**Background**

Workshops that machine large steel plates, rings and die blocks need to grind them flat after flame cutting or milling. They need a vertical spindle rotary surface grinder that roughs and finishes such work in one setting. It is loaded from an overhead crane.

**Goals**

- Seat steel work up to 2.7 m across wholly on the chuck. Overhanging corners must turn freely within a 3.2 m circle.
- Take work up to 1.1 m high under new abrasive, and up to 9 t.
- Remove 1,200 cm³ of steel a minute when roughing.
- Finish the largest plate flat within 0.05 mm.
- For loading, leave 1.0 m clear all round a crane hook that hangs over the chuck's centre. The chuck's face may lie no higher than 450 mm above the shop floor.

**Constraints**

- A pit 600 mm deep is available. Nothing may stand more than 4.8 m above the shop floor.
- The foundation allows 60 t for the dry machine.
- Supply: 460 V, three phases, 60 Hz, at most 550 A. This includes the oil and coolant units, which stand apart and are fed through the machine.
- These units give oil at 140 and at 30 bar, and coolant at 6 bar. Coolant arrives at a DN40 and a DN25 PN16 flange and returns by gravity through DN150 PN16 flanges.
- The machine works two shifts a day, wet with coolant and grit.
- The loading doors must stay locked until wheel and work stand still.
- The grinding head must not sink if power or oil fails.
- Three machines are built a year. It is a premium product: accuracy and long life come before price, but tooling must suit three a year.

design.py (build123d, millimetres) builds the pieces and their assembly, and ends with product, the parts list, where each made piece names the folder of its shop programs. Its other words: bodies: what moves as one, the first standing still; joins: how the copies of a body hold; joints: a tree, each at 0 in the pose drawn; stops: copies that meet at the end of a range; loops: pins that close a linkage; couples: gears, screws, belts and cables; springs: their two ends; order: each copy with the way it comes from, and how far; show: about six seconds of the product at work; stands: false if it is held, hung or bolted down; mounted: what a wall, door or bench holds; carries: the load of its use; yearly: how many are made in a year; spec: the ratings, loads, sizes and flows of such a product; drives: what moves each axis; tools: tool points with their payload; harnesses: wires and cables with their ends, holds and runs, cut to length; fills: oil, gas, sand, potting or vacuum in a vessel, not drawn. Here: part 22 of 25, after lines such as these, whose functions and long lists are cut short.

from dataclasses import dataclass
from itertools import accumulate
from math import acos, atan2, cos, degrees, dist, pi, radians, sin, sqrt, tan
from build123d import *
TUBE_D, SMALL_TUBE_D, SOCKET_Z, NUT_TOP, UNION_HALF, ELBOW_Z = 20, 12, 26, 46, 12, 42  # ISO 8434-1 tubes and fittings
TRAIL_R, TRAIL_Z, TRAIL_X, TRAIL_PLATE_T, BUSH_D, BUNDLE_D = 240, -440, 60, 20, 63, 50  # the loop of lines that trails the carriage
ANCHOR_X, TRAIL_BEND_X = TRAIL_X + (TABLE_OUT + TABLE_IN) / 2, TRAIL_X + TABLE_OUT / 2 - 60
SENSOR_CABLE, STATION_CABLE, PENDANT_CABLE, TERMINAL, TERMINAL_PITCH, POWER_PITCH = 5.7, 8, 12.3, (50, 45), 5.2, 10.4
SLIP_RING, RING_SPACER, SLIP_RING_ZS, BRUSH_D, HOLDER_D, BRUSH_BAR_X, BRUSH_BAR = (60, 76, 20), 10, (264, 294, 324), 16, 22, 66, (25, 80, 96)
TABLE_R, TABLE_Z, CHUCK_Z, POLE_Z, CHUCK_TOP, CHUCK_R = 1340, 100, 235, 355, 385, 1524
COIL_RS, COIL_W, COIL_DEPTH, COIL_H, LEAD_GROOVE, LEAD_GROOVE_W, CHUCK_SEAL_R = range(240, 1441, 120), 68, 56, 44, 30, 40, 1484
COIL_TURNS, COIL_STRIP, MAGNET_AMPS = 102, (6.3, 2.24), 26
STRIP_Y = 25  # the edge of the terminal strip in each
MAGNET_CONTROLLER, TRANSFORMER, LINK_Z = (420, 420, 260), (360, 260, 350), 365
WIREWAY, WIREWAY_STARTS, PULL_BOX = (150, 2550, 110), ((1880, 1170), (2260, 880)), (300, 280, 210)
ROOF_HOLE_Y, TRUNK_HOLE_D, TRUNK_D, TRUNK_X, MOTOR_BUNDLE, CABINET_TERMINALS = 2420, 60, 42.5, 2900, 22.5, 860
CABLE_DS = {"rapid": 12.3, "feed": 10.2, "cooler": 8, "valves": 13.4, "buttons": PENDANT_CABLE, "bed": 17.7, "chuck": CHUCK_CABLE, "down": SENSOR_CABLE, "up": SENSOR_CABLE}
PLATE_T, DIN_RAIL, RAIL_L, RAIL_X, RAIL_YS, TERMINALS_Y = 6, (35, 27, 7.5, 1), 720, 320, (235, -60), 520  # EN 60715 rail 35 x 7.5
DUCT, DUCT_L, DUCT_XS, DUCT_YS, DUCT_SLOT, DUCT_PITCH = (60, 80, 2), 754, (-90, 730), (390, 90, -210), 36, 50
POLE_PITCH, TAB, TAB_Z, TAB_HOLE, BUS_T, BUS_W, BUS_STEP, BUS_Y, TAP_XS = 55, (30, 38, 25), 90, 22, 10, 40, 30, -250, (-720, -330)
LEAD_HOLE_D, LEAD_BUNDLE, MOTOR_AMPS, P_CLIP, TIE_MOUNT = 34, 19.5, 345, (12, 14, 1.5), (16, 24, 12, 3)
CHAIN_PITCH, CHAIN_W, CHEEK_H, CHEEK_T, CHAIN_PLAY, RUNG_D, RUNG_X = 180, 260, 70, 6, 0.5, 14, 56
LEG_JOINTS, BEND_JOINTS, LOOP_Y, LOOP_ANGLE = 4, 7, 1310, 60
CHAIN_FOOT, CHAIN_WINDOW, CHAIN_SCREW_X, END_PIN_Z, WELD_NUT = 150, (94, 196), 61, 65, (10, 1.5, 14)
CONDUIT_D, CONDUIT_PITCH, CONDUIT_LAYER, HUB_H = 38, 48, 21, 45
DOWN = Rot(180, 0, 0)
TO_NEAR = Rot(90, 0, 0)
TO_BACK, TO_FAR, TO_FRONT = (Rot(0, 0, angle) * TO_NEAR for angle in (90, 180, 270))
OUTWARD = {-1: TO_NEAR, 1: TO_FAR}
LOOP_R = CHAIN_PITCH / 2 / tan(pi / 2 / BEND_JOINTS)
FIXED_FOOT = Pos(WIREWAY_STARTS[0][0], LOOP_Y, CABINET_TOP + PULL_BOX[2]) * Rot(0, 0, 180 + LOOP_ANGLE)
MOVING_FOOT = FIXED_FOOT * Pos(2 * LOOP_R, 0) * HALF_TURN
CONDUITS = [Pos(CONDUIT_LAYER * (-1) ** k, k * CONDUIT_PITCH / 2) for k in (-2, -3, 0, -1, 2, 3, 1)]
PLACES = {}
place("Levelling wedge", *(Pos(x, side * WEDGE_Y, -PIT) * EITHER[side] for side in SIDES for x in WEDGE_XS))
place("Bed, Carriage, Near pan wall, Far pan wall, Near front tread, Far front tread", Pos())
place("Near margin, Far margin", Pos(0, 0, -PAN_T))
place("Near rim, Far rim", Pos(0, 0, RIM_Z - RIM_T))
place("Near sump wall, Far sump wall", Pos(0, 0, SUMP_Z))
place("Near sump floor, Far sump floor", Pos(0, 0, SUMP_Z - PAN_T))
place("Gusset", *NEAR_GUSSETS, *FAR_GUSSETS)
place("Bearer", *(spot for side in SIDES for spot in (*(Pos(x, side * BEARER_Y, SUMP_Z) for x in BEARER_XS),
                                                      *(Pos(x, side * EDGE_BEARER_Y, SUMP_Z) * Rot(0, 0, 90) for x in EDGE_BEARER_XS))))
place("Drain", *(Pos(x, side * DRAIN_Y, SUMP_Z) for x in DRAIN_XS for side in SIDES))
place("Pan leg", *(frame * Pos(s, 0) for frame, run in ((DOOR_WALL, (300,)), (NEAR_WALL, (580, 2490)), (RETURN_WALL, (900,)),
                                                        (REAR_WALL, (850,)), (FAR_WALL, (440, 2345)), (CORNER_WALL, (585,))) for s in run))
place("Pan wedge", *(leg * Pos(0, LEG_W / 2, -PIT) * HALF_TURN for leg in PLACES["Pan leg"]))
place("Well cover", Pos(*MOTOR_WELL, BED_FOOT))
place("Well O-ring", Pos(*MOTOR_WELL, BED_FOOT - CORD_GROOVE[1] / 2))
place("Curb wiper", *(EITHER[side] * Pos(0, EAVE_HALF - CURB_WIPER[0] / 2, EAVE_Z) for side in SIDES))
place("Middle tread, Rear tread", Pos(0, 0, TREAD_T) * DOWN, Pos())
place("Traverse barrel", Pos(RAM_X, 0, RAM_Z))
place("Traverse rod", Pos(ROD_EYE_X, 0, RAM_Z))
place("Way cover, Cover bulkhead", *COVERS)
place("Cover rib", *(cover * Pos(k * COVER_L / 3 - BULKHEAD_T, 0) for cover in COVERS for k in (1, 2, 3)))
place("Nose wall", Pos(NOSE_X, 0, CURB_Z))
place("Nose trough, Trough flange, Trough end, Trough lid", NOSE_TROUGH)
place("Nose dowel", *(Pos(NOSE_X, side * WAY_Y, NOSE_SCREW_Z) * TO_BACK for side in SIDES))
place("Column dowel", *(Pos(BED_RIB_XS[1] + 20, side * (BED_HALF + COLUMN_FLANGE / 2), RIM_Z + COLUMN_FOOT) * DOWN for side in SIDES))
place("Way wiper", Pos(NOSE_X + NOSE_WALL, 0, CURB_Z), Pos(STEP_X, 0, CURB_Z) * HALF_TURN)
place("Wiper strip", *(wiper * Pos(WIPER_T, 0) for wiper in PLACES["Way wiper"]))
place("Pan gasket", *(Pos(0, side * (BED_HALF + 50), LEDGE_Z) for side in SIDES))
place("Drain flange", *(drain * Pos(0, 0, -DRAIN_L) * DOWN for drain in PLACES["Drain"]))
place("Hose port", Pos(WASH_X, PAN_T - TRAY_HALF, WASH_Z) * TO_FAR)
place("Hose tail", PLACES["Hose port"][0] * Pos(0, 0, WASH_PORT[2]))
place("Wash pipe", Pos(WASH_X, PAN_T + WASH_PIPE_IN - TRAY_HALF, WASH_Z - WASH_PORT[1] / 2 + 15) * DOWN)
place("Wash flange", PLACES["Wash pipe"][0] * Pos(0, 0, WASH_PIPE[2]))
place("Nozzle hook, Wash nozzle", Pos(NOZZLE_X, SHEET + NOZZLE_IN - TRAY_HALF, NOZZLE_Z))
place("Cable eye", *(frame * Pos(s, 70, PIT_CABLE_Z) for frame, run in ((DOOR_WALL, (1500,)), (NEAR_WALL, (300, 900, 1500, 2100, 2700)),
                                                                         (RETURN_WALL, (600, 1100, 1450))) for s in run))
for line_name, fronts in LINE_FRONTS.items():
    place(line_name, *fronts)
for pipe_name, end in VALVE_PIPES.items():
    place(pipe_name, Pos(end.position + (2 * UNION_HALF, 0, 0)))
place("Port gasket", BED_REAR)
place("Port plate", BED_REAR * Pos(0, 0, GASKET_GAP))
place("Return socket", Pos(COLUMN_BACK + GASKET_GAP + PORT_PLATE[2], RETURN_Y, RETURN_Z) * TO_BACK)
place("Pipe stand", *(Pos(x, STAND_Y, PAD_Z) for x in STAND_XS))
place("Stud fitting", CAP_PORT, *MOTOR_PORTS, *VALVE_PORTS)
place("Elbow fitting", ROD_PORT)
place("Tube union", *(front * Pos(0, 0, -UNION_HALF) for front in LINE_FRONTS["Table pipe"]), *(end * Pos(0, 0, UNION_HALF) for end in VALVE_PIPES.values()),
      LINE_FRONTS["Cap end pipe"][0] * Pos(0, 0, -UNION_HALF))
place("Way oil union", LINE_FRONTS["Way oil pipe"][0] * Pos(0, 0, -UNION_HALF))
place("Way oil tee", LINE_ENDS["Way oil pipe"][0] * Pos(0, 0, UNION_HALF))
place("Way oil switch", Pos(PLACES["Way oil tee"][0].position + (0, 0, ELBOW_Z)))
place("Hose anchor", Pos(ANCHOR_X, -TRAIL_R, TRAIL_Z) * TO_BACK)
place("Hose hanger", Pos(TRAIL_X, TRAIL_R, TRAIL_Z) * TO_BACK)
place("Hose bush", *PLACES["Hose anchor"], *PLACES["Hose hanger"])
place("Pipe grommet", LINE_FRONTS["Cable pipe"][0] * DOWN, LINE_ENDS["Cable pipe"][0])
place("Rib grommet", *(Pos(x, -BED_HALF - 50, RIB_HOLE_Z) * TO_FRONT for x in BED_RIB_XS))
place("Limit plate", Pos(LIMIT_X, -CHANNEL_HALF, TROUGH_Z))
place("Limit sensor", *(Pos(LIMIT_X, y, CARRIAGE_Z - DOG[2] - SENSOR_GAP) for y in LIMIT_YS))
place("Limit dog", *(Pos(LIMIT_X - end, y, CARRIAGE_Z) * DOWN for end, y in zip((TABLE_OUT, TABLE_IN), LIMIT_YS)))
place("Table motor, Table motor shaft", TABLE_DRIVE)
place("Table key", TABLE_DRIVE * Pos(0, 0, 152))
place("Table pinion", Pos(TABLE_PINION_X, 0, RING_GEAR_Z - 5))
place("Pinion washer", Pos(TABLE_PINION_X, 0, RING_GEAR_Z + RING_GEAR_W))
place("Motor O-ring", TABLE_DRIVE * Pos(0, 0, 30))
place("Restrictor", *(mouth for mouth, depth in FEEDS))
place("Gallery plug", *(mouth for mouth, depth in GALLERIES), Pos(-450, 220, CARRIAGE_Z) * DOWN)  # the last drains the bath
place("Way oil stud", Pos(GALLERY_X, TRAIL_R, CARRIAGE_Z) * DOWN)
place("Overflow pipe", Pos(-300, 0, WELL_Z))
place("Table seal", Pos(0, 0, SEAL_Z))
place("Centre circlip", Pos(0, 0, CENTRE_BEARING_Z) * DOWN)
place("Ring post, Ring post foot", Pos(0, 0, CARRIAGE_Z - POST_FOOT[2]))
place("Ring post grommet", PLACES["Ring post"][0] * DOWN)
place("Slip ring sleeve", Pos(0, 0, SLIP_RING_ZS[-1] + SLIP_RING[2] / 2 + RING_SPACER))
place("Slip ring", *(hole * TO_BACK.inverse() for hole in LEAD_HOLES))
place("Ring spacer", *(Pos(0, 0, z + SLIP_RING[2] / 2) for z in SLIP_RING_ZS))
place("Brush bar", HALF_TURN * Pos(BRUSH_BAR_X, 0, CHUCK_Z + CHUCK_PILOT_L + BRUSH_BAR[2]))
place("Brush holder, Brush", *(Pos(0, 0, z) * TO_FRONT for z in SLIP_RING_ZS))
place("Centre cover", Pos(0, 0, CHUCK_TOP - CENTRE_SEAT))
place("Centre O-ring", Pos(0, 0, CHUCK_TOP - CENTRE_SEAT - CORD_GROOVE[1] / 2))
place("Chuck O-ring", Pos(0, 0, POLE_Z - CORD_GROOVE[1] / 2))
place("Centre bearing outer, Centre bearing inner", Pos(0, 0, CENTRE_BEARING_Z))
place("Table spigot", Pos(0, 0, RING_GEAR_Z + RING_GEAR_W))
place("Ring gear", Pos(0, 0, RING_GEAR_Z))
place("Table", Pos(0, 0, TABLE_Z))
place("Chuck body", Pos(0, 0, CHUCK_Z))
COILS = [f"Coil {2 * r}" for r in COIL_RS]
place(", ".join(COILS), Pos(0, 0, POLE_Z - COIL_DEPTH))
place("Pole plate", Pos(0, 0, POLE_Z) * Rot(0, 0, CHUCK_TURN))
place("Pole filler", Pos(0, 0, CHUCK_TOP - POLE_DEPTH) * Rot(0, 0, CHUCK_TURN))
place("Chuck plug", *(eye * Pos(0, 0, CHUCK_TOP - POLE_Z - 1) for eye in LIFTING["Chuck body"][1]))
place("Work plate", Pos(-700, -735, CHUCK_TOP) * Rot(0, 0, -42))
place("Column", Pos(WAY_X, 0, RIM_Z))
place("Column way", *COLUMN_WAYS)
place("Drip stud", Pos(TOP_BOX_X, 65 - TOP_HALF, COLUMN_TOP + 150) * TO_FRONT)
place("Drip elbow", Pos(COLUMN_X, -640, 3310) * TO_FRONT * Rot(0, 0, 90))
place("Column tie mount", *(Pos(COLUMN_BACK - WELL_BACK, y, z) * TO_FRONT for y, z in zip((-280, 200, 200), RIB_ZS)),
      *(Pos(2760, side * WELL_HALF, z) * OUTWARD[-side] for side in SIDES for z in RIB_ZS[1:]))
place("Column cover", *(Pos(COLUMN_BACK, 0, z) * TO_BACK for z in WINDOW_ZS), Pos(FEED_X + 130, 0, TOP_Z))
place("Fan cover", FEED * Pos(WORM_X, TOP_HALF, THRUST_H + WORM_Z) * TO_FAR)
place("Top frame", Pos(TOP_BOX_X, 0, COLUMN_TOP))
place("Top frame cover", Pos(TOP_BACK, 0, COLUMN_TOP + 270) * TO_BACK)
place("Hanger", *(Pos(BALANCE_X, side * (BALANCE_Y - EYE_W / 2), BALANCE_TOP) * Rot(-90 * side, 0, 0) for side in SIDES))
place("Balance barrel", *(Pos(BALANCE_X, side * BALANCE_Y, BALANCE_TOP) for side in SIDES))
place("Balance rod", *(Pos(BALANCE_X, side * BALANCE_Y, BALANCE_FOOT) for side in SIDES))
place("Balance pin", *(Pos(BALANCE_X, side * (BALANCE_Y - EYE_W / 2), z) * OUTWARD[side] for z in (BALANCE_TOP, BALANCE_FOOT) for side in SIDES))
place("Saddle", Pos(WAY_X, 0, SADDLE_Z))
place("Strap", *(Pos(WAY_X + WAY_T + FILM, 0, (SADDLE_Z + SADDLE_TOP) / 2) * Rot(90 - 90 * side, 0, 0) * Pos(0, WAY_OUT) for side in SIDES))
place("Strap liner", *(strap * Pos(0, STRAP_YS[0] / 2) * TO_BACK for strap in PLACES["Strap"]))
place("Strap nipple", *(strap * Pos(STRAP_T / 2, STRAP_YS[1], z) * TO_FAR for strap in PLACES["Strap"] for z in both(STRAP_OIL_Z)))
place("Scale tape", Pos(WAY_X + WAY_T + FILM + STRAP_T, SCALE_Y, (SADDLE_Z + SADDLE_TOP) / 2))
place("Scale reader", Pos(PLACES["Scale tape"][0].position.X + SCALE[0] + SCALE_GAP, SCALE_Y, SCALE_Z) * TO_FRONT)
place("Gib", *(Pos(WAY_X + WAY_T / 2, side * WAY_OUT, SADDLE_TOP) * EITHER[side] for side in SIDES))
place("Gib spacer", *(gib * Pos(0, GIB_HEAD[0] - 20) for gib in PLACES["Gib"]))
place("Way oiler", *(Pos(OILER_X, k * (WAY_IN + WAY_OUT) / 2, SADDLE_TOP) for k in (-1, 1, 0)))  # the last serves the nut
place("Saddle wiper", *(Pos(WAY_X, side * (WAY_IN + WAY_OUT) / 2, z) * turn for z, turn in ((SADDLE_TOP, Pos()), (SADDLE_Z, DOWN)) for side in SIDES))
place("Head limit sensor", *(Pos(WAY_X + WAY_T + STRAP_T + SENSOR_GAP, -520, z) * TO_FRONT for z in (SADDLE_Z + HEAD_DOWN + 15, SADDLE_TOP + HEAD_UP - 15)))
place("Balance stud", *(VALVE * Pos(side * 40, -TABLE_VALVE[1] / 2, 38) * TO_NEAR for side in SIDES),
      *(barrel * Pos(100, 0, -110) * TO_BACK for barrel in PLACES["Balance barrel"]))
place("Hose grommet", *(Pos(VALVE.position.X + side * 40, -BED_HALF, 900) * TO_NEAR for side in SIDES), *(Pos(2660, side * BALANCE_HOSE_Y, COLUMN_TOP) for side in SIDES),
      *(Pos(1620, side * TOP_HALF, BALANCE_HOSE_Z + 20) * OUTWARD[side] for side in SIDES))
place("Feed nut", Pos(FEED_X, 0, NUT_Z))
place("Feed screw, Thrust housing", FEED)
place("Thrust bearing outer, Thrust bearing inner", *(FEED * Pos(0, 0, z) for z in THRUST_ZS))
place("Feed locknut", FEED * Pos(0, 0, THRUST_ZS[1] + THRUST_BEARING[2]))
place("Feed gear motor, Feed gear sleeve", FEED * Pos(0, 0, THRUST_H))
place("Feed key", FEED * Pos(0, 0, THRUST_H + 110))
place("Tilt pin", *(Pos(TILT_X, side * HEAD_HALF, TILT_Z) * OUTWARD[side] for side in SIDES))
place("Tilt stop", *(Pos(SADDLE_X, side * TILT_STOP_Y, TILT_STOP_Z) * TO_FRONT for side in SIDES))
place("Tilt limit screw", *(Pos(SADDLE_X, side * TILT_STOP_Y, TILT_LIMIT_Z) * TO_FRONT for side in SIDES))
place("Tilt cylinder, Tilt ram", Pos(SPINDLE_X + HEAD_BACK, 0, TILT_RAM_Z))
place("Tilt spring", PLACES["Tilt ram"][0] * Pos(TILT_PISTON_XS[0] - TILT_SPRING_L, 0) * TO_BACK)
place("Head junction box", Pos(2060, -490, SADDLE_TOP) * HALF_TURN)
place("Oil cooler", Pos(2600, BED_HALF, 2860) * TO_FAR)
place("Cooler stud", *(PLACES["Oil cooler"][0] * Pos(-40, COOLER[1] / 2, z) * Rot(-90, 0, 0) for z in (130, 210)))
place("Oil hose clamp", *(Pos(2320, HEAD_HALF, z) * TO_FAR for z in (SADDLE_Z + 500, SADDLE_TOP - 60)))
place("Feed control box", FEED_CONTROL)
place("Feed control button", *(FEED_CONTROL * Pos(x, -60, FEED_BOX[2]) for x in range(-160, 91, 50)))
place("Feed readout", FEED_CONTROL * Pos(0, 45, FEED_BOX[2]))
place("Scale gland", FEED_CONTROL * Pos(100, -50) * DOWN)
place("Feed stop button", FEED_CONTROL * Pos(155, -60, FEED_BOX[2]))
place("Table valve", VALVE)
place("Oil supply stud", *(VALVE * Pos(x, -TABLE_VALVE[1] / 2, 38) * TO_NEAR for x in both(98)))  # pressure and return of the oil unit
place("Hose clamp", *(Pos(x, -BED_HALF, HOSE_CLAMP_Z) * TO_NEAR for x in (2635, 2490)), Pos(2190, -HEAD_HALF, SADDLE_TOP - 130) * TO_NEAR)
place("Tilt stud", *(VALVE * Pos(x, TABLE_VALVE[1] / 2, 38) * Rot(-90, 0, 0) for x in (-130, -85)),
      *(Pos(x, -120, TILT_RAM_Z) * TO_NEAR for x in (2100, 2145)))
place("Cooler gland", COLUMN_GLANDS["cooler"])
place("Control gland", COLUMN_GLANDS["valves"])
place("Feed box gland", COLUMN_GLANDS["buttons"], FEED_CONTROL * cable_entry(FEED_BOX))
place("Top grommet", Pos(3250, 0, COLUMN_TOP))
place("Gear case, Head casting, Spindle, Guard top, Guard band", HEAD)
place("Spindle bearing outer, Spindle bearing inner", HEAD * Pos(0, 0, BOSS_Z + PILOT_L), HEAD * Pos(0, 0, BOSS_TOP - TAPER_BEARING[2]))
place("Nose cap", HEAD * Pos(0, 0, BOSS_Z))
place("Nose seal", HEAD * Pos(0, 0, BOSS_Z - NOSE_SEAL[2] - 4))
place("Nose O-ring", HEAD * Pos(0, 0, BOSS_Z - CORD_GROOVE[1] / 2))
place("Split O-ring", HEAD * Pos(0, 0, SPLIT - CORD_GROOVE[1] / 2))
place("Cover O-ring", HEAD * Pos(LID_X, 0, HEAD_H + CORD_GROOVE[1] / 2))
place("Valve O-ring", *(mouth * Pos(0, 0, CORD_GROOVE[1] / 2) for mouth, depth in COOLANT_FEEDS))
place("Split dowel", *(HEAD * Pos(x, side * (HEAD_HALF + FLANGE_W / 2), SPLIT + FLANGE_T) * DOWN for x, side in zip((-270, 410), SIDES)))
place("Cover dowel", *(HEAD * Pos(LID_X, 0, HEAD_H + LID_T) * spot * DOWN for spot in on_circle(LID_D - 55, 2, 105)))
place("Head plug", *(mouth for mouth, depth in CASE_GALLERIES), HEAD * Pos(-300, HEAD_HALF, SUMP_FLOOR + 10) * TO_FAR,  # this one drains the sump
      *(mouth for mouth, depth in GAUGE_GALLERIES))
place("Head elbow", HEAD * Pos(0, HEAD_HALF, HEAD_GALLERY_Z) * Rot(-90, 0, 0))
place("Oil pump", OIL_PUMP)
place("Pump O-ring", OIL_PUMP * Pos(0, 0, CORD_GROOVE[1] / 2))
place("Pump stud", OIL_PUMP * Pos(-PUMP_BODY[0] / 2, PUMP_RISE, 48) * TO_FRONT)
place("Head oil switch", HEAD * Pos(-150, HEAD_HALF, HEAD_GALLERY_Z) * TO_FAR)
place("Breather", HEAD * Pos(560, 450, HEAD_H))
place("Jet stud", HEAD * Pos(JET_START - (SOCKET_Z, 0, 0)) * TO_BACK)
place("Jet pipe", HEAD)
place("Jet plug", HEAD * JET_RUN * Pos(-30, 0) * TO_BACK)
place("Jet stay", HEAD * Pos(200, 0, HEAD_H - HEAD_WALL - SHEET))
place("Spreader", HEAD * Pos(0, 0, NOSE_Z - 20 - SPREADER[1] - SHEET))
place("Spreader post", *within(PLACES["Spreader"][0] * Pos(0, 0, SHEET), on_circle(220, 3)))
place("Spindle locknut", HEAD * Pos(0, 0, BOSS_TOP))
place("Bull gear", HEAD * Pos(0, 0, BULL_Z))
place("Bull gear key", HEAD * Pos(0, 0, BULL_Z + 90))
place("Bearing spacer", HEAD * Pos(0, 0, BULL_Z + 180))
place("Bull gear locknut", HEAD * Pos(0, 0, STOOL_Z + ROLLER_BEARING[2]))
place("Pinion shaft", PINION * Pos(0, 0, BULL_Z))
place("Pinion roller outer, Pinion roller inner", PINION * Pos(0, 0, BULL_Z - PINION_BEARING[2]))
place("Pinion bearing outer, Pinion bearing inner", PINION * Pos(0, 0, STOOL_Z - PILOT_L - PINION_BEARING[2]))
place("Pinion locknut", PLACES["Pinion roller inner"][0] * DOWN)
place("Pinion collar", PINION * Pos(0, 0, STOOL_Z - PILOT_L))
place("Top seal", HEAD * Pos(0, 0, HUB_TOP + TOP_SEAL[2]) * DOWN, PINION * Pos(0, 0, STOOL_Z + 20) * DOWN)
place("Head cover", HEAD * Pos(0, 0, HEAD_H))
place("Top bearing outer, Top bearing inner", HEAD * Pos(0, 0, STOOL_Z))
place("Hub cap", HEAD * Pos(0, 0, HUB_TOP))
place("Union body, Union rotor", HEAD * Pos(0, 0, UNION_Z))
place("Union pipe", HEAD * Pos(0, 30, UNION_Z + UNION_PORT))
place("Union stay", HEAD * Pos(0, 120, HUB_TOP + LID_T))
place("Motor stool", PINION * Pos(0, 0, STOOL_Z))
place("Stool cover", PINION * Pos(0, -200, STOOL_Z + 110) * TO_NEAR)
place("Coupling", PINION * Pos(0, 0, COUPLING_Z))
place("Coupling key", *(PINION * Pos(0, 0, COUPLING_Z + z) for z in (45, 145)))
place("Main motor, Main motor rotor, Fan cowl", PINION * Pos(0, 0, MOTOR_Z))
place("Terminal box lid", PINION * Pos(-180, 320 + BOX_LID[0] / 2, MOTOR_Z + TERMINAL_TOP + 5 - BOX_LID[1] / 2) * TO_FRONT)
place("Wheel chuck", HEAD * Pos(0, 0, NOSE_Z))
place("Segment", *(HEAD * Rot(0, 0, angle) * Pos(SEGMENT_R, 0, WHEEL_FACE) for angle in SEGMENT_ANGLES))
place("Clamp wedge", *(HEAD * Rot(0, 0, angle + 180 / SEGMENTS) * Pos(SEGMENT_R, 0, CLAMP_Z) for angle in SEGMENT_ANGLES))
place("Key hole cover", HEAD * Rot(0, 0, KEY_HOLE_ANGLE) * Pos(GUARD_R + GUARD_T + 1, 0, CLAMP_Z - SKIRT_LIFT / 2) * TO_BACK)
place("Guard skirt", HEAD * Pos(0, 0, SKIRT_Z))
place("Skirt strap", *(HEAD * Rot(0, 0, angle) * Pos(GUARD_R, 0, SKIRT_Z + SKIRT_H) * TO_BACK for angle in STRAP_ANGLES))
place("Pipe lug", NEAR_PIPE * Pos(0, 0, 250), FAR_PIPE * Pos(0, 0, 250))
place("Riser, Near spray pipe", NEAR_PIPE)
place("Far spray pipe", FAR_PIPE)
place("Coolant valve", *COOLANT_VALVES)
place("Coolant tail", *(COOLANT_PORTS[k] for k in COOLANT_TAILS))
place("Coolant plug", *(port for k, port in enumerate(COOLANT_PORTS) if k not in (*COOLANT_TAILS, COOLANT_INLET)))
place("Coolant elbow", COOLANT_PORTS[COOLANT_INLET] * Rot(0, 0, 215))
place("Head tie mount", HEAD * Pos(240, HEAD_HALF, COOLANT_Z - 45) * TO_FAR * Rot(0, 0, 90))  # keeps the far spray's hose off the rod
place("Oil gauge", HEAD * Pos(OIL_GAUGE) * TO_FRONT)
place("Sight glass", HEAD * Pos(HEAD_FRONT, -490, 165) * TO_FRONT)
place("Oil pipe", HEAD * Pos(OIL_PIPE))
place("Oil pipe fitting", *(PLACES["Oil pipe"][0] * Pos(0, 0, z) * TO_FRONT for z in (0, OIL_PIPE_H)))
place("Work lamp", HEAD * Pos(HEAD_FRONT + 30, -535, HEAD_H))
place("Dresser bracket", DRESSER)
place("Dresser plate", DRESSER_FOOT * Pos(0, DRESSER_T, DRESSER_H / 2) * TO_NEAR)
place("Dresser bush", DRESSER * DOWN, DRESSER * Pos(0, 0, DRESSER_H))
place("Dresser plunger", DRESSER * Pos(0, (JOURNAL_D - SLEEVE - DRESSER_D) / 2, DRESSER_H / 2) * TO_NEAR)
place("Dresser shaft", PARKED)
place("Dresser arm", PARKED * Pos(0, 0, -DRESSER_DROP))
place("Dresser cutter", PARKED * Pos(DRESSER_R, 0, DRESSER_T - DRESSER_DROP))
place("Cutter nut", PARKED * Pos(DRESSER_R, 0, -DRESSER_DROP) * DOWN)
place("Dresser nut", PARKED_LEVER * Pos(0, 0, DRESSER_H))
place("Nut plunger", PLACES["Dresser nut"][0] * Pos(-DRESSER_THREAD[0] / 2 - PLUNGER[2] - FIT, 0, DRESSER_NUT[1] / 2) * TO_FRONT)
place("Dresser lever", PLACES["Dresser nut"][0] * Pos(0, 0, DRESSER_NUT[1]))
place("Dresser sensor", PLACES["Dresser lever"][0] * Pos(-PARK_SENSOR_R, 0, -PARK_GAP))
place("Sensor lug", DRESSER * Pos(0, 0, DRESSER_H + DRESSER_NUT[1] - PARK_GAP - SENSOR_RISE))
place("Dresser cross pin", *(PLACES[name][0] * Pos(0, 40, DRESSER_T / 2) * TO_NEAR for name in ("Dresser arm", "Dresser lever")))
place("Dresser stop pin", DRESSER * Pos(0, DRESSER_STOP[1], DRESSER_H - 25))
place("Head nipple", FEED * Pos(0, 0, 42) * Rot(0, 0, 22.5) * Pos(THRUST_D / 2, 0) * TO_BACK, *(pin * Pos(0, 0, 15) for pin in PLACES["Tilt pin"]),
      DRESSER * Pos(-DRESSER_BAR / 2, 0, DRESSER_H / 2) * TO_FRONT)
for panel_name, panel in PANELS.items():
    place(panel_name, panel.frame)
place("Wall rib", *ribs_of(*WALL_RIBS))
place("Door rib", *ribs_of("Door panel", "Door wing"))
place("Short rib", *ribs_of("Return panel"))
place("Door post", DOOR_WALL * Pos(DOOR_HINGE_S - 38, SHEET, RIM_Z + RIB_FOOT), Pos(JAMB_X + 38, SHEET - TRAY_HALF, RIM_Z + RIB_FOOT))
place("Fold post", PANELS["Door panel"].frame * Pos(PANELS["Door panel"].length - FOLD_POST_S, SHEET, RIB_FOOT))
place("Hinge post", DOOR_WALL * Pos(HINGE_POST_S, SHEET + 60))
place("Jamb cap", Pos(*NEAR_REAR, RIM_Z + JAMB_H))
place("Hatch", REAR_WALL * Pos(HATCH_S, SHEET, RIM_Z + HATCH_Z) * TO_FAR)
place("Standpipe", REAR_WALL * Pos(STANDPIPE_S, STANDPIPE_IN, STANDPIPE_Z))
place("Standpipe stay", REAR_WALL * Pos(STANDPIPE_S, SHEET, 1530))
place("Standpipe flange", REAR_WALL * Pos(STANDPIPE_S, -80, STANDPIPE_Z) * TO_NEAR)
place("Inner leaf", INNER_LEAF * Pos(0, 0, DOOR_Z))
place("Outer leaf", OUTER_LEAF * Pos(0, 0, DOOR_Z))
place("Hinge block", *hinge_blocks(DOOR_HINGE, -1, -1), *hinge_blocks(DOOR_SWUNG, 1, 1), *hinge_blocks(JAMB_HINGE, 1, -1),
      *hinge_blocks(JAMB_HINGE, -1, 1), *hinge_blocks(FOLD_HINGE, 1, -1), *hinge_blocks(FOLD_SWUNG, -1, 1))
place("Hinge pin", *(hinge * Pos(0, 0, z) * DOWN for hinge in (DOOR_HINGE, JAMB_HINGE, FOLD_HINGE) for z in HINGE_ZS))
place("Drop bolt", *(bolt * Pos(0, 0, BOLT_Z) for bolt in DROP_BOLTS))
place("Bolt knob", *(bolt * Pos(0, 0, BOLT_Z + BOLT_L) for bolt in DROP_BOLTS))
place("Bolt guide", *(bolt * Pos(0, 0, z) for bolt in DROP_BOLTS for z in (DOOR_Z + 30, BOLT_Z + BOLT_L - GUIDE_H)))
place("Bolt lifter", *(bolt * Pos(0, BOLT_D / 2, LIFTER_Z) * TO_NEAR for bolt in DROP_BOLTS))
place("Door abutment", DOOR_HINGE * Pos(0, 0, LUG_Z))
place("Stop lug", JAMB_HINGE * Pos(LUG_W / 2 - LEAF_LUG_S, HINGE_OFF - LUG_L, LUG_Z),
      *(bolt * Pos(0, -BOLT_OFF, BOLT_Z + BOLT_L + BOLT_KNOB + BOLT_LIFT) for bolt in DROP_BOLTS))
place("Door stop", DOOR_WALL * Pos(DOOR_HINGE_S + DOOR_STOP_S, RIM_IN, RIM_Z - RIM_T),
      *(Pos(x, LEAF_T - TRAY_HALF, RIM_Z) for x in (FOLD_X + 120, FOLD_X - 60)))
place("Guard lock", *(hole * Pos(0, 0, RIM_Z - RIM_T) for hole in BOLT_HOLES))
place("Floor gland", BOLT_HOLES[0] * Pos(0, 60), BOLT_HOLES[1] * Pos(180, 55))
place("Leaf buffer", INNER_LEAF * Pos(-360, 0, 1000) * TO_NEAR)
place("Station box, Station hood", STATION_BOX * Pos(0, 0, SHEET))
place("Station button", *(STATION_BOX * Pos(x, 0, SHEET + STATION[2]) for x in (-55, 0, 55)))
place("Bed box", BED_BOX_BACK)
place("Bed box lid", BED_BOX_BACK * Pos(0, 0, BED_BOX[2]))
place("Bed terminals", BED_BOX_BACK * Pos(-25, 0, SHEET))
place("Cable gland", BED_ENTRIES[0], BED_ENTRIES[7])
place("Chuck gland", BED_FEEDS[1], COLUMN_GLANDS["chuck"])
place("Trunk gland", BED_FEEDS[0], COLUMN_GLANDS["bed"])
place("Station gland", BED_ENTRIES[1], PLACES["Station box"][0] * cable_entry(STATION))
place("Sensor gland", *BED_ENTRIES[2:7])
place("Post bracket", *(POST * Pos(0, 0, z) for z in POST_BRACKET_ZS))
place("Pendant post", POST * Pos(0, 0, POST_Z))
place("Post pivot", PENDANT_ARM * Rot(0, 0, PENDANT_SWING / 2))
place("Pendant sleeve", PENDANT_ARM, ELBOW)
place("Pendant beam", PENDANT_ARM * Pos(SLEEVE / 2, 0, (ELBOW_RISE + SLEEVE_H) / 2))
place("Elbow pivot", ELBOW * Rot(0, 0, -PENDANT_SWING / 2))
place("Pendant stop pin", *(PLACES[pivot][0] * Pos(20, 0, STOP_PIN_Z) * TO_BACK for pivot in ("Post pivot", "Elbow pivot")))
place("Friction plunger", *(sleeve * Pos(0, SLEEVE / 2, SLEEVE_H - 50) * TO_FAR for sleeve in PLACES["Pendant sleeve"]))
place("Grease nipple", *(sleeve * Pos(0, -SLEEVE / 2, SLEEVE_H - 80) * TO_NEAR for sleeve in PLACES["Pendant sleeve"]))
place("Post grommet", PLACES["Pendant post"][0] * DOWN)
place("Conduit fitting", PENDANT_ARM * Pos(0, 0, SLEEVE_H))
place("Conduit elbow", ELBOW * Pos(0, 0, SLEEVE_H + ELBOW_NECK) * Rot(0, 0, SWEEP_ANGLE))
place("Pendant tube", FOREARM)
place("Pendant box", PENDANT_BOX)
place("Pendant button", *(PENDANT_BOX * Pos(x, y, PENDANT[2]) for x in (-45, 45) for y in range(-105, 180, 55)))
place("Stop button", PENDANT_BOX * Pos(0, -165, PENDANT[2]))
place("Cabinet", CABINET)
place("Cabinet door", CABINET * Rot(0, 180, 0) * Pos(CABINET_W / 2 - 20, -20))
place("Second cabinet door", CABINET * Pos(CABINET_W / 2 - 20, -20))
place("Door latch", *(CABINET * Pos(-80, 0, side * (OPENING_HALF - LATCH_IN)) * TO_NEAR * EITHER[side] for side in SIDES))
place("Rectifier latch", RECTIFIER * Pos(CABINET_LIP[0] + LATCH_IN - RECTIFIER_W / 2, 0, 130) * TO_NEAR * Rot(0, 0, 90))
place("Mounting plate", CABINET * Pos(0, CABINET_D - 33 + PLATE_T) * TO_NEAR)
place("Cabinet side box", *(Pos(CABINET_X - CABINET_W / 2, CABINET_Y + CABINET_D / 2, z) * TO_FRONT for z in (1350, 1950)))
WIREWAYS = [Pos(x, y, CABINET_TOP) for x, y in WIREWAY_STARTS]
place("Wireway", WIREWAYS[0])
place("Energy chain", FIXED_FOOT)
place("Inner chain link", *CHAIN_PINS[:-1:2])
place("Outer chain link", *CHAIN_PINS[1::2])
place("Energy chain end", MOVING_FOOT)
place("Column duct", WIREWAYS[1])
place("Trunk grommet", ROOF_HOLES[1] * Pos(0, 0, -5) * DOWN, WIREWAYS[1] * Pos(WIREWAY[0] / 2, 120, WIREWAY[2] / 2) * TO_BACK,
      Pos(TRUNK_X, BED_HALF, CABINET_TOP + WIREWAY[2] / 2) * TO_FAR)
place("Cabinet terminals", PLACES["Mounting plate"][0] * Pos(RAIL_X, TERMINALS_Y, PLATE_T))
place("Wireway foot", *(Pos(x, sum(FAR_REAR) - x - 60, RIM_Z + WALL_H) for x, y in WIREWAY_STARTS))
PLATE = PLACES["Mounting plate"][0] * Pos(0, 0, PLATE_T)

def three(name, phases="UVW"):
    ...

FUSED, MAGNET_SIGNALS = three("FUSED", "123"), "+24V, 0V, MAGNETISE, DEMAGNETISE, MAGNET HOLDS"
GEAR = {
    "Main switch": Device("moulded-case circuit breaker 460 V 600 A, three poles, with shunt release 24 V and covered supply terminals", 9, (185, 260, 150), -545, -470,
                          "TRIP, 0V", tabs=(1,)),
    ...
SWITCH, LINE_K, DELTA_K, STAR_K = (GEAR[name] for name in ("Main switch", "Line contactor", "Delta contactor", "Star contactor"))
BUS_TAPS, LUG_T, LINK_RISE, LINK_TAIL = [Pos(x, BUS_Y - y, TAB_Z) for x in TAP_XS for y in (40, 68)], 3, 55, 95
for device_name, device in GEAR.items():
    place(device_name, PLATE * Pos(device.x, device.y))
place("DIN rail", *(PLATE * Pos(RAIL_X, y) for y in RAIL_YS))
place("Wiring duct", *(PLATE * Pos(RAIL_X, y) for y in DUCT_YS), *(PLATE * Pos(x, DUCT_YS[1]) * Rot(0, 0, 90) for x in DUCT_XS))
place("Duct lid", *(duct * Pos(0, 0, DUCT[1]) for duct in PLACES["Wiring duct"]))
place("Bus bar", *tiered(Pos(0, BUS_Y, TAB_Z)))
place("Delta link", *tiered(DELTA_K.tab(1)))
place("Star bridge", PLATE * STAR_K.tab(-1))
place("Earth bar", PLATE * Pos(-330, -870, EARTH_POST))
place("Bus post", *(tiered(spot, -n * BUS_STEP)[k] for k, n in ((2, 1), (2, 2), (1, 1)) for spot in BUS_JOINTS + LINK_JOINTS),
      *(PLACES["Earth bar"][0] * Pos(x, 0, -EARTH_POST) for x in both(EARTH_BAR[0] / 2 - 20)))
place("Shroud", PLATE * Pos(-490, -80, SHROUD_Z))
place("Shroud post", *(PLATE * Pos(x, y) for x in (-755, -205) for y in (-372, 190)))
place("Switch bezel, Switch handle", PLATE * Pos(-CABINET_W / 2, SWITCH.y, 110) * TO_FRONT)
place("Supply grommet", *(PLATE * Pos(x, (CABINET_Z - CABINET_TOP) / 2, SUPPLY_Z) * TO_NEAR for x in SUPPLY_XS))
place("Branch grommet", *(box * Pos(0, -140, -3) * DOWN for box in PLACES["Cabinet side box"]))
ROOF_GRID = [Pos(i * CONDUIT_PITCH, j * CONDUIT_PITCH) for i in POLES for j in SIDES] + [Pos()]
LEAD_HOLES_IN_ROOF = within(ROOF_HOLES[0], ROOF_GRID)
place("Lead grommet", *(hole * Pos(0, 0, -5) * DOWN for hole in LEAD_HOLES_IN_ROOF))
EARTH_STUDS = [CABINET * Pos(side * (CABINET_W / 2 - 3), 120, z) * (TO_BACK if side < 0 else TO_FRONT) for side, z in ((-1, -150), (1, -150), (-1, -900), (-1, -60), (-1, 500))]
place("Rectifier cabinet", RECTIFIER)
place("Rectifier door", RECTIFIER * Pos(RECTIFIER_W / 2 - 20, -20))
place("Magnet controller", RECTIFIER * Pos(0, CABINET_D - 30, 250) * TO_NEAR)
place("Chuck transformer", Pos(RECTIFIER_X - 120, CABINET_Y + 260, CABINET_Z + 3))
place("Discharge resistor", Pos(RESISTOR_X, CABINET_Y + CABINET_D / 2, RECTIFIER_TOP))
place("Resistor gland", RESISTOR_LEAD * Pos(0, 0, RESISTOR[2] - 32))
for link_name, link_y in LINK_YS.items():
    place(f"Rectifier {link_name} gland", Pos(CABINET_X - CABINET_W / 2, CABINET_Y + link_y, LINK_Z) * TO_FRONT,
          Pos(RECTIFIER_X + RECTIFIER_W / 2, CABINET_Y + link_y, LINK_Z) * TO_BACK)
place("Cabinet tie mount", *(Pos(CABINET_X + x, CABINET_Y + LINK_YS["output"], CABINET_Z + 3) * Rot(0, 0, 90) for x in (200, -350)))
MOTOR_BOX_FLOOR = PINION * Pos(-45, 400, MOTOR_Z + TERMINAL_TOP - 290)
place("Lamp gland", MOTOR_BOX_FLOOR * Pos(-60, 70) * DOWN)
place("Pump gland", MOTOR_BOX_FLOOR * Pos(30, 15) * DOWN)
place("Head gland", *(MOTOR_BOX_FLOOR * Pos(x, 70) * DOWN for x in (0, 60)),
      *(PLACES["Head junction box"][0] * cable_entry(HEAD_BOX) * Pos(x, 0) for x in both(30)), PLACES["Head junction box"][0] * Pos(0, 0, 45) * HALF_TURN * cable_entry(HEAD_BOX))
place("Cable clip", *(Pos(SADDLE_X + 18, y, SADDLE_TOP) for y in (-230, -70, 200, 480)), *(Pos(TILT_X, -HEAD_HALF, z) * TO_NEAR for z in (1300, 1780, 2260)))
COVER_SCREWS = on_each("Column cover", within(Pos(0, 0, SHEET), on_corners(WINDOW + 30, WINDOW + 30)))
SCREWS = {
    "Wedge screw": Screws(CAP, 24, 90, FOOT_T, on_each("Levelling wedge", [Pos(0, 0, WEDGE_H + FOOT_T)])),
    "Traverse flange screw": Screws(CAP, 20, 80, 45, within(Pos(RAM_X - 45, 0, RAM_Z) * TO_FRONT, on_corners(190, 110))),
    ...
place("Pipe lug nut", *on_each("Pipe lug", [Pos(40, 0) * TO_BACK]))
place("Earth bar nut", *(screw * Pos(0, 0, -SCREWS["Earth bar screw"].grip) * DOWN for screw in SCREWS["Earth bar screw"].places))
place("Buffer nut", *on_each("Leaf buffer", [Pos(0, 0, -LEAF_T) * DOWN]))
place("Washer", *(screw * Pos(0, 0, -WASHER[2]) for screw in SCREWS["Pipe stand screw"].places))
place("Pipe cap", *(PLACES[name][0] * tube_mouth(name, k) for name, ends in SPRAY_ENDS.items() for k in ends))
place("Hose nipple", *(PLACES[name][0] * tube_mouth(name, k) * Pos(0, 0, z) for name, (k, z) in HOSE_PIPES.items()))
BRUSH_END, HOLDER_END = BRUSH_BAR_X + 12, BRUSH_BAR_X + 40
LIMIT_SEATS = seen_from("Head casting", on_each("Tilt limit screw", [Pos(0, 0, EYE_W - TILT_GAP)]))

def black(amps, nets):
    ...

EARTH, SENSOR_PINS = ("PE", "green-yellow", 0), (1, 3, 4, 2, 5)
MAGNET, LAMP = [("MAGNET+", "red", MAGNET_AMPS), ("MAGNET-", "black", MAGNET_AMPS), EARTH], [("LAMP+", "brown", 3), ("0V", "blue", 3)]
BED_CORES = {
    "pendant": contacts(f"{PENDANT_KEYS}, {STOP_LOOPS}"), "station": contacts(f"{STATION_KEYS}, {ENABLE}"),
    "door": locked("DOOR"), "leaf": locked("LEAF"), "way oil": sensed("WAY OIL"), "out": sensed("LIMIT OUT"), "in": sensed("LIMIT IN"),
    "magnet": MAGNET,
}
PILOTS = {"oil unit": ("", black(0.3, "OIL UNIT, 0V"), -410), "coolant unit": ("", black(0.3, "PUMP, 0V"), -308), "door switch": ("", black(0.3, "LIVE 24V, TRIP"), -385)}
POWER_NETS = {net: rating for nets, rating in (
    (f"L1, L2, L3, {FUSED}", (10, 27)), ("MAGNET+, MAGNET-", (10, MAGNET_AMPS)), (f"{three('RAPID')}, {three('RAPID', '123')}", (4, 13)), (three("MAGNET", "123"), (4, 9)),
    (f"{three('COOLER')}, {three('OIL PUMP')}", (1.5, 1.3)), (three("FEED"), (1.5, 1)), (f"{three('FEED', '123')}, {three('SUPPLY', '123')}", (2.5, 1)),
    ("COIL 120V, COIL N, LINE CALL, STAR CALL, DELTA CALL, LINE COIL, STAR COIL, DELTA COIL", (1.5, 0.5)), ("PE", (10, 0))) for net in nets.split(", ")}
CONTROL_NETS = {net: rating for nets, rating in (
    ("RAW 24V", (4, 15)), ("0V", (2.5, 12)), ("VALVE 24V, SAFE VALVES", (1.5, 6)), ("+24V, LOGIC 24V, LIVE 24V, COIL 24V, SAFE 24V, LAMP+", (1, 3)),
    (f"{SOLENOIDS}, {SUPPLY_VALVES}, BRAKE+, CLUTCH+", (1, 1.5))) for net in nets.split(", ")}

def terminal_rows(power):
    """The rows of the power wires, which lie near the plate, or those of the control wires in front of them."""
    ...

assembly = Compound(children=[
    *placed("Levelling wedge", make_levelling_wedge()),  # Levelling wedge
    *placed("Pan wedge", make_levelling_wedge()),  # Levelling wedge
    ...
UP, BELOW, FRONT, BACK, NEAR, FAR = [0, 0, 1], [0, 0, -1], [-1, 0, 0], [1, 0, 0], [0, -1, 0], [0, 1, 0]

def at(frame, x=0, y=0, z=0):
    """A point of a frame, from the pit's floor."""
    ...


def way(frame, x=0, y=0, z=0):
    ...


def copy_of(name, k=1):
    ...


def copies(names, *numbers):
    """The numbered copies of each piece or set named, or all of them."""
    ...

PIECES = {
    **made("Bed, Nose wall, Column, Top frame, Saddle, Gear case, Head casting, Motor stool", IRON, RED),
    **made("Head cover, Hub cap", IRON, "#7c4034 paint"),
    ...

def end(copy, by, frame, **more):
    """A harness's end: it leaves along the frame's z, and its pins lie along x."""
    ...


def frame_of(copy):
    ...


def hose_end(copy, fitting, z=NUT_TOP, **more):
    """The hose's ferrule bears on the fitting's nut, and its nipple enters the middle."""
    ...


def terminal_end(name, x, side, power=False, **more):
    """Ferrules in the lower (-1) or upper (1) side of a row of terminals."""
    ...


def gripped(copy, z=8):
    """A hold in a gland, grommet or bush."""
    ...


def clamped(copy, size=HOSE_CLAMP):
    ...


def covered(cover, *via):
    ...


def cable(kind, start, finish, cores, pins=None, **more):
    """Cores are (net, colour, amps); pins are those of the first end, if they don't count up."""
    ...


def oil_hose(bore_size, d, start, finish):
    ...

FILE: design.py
BED_GLANDS = dict(zip(BED_CORES, ["Cable gland-1", "Station gland-1", *copies("Sensor gland"), "Cable gland-2"]))
BED_TERMINAL_XS = dict(zip(BED_CORES, (-100, -35, -5, 22, 46, 68, 90, 125)))


def to_bed_box(name, after, ends, holds, runs, cables, keys, **more):
    """A harness, with the glands and terminals of those of its cables that end in the bed's box."""
    for key in keys:
        ends[f"{key} terminals"] = terminal_end("Bed terminals", BED_TERMINAL_XS[key], -1, key == "magnet")
        holds[f"{key} gland"] = gripped(BED_GLANDS[key])
        runs.append([f"{key} gland", 165, f"{key} terminals"])
    return {"name": name, "after": after, "ends": ends, "holds": holds, "runs": runs, "cables": cables, **more}


def coil_end(k, side, y, z=POLE_Z - LEAD_GROOVE + 8):
    return end(f"{COILS[k]}-1", "lead", Pos(COIL_RS[k] + side * (COIL_W / 2 - 2), y, z) * (TO_BACK if side > 0 else TO_FRONT))


WIRED = {"after": "Switch bezel-1"}  # once the cabinet stands


def wire_size(net, mm2, colour="black"):
    return f"{mm2} mm2 flex 600 V {'green-yellow' if net == 'PE' else colour}"


def lug(name, k, angle, **more):
    """A ring under a screw's head; the wire leaves at the angle."""
    seat = SCREWS[name].places[k - 1] * Pos(0, 0, -LUG_T) * Rot(0, 0, angle)
    return end(copy_of(name, k), f"ring M{SCREWS[name].d}", seat * TO_BACK, **more) | {"row": way(seat, z=1)}


def stud_lug(copy, stud_frame, out):
    return {"on": copy, "by": "ring M8", "at": at(stud_frame, z=10), "out": out, "row": way(stud_frame, z=1)}


def on_plate(x, y, z, direction):
    return {"at": at(PLATE, x, y, z), "along": direction}


def gear_screws(name, x, z=150):
    """Two heavy terminals in the top of a unit."""
    return end(copy_of(name), "screw", PLACES[name][0] * Pos(x, GEAR[name].size[1] / 2, z) * Rot(-90, 0, 0), pitch=30, amps=125, mm2=50)


def taps(tap, angle, count=3):
    return {f"L{k}": lug("Tap screw", 3 * tap + k, angle) for k in range(1, count + 1)}


def panel_loom(name, power, ends=(), holds=(), runs=()):
    """The wires between the rows of terminals. Each duct's bundle leads to one upright duct, and each net goes from pin to pin along them."""
    rows, ends, holds, runs = terminal_rows(power), dict(ends), dict(holds), list(runs)
    x0, z = (DUCT_XS[0], 25) if power else (DUCT_XS[1], 55)
    pins = {net: [f"{net}.1"] for net in ends}
    holds["trunk"] = on_plate(x0, 0, z, UP)
    for level in DUCT_YS[::-1]:
        last, last_x, forks = "trunk", x0, []
        served = sorted((key for key in rows if rows[key].duct == level), key=lambda key: abs(rows[key].x - x0))
        for key, row in ((key, rows[key]) for key in served):
            slot = RAIL_X + DUCT_PITCH * round((row.x - RAIL_X) / DUCT_PITCH)
            x = max(slot, DUCT_XS[0] + 60) + (-40 if power else 40)
            outside = power and slot < DUCT_XS[0]  # its wires leave at the first fork
            if last == "trunk" or abs(x - last_x) > 60 and key != served[-1] and not outside:
                fork, first = f"{key} fork", last == "trunk"
                holds[fork] = on_plate(x, level, z, BACK)
                runs.append(covered("ties", last, round(abs(x - last_x) + (abs(level) - 10 if first else 1)), *[at(PLATE, x0, level, z)] * first, fork))
                last, last_x = fork, x
                forks.append((fork, x))
            ends[key] = end(copy_of(row.piece), "ferrule", PLATE * Pos(row.x, row.y, row.z) * Rot(-90 * row.side, 0, 0), pitch=row.pitch)
            across = [at(PLATE, DUCT_XS[0] + side * DUCT[0], level, z) for side in (1, -1) if slot < DUCT_XS[0]]
            start, start_x = forks[0] if outside else forks[-1]
            run = [start, round(abs(slot - start_x) + dist((slot, level), (row.x, row.y))) - 12, *across, at(PLATE, slot, level - row.side * DUCT[0] / 2, z), key]
            runs.append(covered("ties", *run) if len(row.nets) > 2 and run[1] > 300 else run)
            for k, net in enumerate(row.nets, 1):
                pins.setdefault(net, []).append(f"{key}.{k}")
    wires = [[net, a, b, wire_size(net, mm2, "black" if power else "blue"), amps] for net, chain in pins.items()
             for mm2, amps in [POWER_NETS[net] if power else CONTROL_NETS.get(net, (0.75, 0.3))] for a, b in zip(chain, chain[1:])]
    return {"name": name, "after": "Shroud post-1", "ends": ends, "holds": holds, "runs": runs, "wires": wires}


def supply(k, lengths):
    """One of the two sets of conductors from the shop."""
    grommet = f"Supply grommet-{k}"
    return {"name": f"Supply {k}", **WIRED,
            "ends": {"shop": {"by": "open", "at": at(frame_of(grommet), z=300), "out": UP}, "earth": lug("Earth screw", k + 1, 270),
                     "switch": end("Main switch-1", "screw", PLATE * Pos(SWITCH.x, SWITCH.y - SWITCH.size[1] / 2, 170 - 60 * k) * TO_NEAR, pitch=POLE_PITCH, amps=300, mm2=240)},
            "holds": {"floor": gripped(grommet, -7)},
            "runs": [covered("ties", "shop", 310, "floor"), ["floor", lengths[0], "switch"], ["floor", lengths[1], "earth"]],
            "wires": [*([f"L{n}", f"shop.{n}", f"switch.{n}", wire_size("L", 185), 235] for n in (1, 2, 3)), ["PE", "shop.4", "earth.1", wire_size("PE", 95), 0]]}


def side_feeder(unit_name, k, tails, length, pilot):
    """From the bars to one of the switches on the cabinet's side; pilot is the length of the wires that start the unit."""
    box, (kind, cores, x) = f"Cabinet side box-{k}", PILOTS[unit_name.lower()]
    ends = {**taps(k - 1, 180 + 45 * k), "PE": stud_lug("Cabinet-1", EARTH_STUDS[k + 2], FAR) | WIRED,
            "switch": end(box, "screw", frame_of(box) * Pos(0, STRIP_Y, 20) * TO_NEAR, pitch=25, amps=60, mm2=25) | WIRED}
    runs = [*([f"L{n}", tail, "fork"] for n, tail in enumerate(tails, 1)), ["fork", length, "wall", 190, "switch"], ["PE", 210, "wall"]]
    wires = [[net, f"{net}.1", f"switch.{n}", wire_size(net, 16), 45 * (net != "PE")] for n, net in enumerate(("L1", "L2", "L3", "PE"), 1)]
    ends |= {"terminals": terminal_end("Cabinet terminals", x, 1), "pilot": end(box, "screw", frame_of(box) * Pos(75, STRIP_Y, 20) * TO_NEAR, pitch=TERMINAL_PITCH) | WIRED}
    runs += [covered("ties", "terminals", pilot, "wall"), ["wall", 210, "pilot"]]
    wires += [[net, f"terminals.{n}", f"pilot.{n}", wire_size(net, 0.75, "blue"), amps] for n, (net, colour, amps) in enumerate(cores, 1)]
    return {"name": f"{unit_name} feeder", "after": "Shroud post-1", "ends": ends, "runs": runs, "wires": wires,
            "holds": {"fork": on_plate(-835, -270, 130 + 35 * k, UP), "wall": gripped(copy_of("Branch grommet", k), -7) | WIRED}}


def motor_hub(k):
    """Each conduit keeps its layer and its side of the chain."""
    x, y, z = CONDUITS[k - 1].position
    return MOVING_FOOT * Pos(x, -y)


def in_conduit(name, k, ends, runs, **conductors):
    """From the cabinet's roof, through the wireway and a conduit of its own in the energy chain, to the motor's terminal box."""
    hub, (x, y, z) = FIXED_FOOT * CONDUITS[k - 1], ROOF_GRID[k - 1].position
    hubs_at = {"hub": ("Wireway-1", hub), "motor hub": ("Main motor-1", motor_hub(k))}
    lane = [at(WIREWAYS[0], x, s, WIREWAY[2] / 2 + y / 2) for s in (ROOF_HOLE_Y - 250, 450)]
    level = LEAD_HOLES_IN_ROOF[k - 1].position.Y - hub.position.Y
    loop = 2 * END_PIN_Z + (2 * LEG_JOINTS - 1) * CHAIN_PITCH + pi * (LOOP_R - CONDUITS[k - 1].position.X)
    return {"name": name, "after": "Shroud post-1", "ends": ends,
            "holds": {"roof": gripped(f"Lead grommet-{k}", -7) | WIRED,
                      **{key: {"by": copy, "at": at(frame, z=HUB_H / 2), "along": UP} | WIRED for key, (copy, frame) in hubs_at.items()}},
            "runs": [*runs, ["roof", round(level) + 165, *lane, "hub"], covered("conduit 28", "hub", round(loop - HUB_H), "motor hub") | {"chain": True}], **conductors}


def motor_lead(k, net, length):
    ends = {"bar": lug("Motor lug screw", k, 90, amps=300, mm2=150), "motor": end("Main motor-1", "screw", motor_hub(k) * Pos(0, 0, -220), amps=300, mm2=150) | WIRED}
    return in_conduit(f"Motor lead {net}", k, ends, [["bar", length, "roof"], ["motor hub", 243, "motor"]],
                      wires=[[net, "bar.1", "motor.1", wire_size(net, 150), round(MOTOR_AMPS / sqrt(3))]])


def motor_strip(x, y=70):
    return end("Main motor-1", "screw", MOTOR_BOX_FLOOR * Pos(x, y, 190) * DOWN, pitch=TERMINAL_PITCH)


def to_motor_box(name, start, gland, spot, run, kind, cores, pins=None, holds=(), **more):
    return {"name": name, **WIRED, "ends": {"unit": start, "strip": motor_strip(*spot)}, "holds": {"gland": gripped(gland), **dict(holds)},
            "runs": [["unit", *run, "gland", 205, "strip"]], "cables": [cable(kind, "unit", "strip", cores, pins, **more)]}


def junction_strip(x, front=False):
    spot = Pos(x, STRIP_Y + 4, 30) if front else Pos(x, STRIP_Y, 20) * TO_NEAR
    return end("Head junction box-1", "screw", frame_of("Head junction box-1") * spot, pitch=TERMINAL_PITCH)


def clipped(*numbers):
    return {f"clip {k}": clamped(f"Cable clip-{k}", (0, 0, SENSOR_CABLE + 2 * P_CLIP[2])) for k in numbers}


def transformer_end(x):
    return end("Chuck transformer-1", "screw", frame_of("Chuck transformer-1") * Pos(x, 0, TRANSFORMER[2]), pitch=POWER_PITCH, amps=50, mm2=16)


def controller_end(x, side=-1, pitch=POWER_PITCH):
    width, height, depth = MAGNET_CONTROLLER
    return end("Magnet controller-1", "screw", frame_of("Magnet controller-1") * Pos(x, side * height / 2, depth - 60) * Rot(-90 * side, 0, 0),
               pitch=pitch, amps=50, mm2=16)


def bond(name, start, finish, length, after):
    return {"name": name, **after, "ends": {"wall": start, "part": finish}, "runs": [["wall", length, "part"]],
            "wires": [["PE", "wall.1", "part.1", wire_size("PE", 6), 0]]}


# From the cabinet to the rectifier: cable, diameter, cores, place on the terminals, far end, and the free lengths in the two cabinets
RECTIFIER_CABLES = {
    "supply": ("4x4", PENDANT_CABLE, [*black(9, three("MAGNET", "123")), EARTH], -75, transformer_end(90), (840, 645, 590)),
    "output": ("3x10", CABLE_DS["chuck"], MAGNET, 0, controller_end(20), (875, 640, 770)),
    "control": ("7x0.75", STATION_CABLE, black(0.3, MAGNET_SIGNALS), 75, controller_end(140, pitch=TERMINAL_PITCH), (920, 645, 705)),
}
RECTIFIER_WIRED = {"after": copy_of("Rectifier control gland", 2)}
RINGS = list(zip(("plus", "minus", "earth"), MAGNET, range(1, 4)))
UNION_END = UNION_HALF + NUT_TOP - SOCKET_Z
TRAIL_L = round(TRAIL_X + ANCHOR_X - 2 * TRAIL_BEND_X + pi * TRAIL_R + TRAIL_PLATE_T, -1)

HARNESSES = [
    *({"name": f"Coil link {k}", "after": copy_of("Chuck earth screw"), "ends": {"inner": coil_end(k - 1, 1, 10), "outer": coil_end(k, -1, 10)},
       "runs": [["inner", 58, "outer"]], "wires": [[f"COIL {k}", "inner.1", "outer.1", "6 mm2 silicone red", MAGNET_AMPS]]} for k in range(1, len(COILS))),
    {"name": "Chuck leads", "after": copy_of("Chuck earth screw"),
     "ends": {"plus": coil_end(0, -1, 13), "minus": coil_end(len(COILS) - 1, -1, -13, POLE_Z - 16),
              "earth": end(copy_of("Chuck earth screw"), "ring M6", frame_of(copy_of("Chuck earth screw")) * Pos(0, 0, -1.5) * TO_FRONT) | {"row": UP},
              **{f"{pole} brush": end(f"Brush holder-{k}", "ring M6", Pos(-HOLDER_END, 0, SLIP_RING_ZS[k - 1]) * OUTWARD[-1 if pole == "minus" else 1])
                 | {"row": FRONT} for pole, core, k in RINGS}},
     "holds": {"coil": {"by": "glue", "on": f"{COILS[0]}-1", "at": at(Pos(COIL_RS[0], -13, POLE_Z - COIL_DEPTH + COIL_H + 3)), "along": BACK}},  # in the potting
     "runs": [["plus", 455, at(Pos(120, 25, POLE_Z - 22)), at(Pos(0, 112, SLIP_RING_ZS[0] + 10)), "plus brush"],
              ["earth", 350, at(Pos(0, 95, SLIP_RING_ZS[2])), "earth brush"],
              ["minus", 1285, "coil", 440, at(Pos(110, -15, POLE_Z - 12)), at(Pos(0, -112, SLIP_RING_ZS[1] + 10)), "minus brush"]],
     "wires": [[net, f"{pole}.1", f"{pole} brush.1", f"6 mm2 silicone {colour}", amps] for pole, (net, colour, amps), k in RINGS]},
    {"name": "Traverse hose", "after": "Tube union-7",
     "ends": {"pipe": hose_end("Cap end pipe-1", "Tube union-7", -UNION_END), "cylinder": hose_end("Traverse barrel-1", "Stud fitting-1")},
     "runs": [["pipe", 445, "cylinder"]], "cables": [oil_hose(16, 24, "pipe", "cylinder")]},
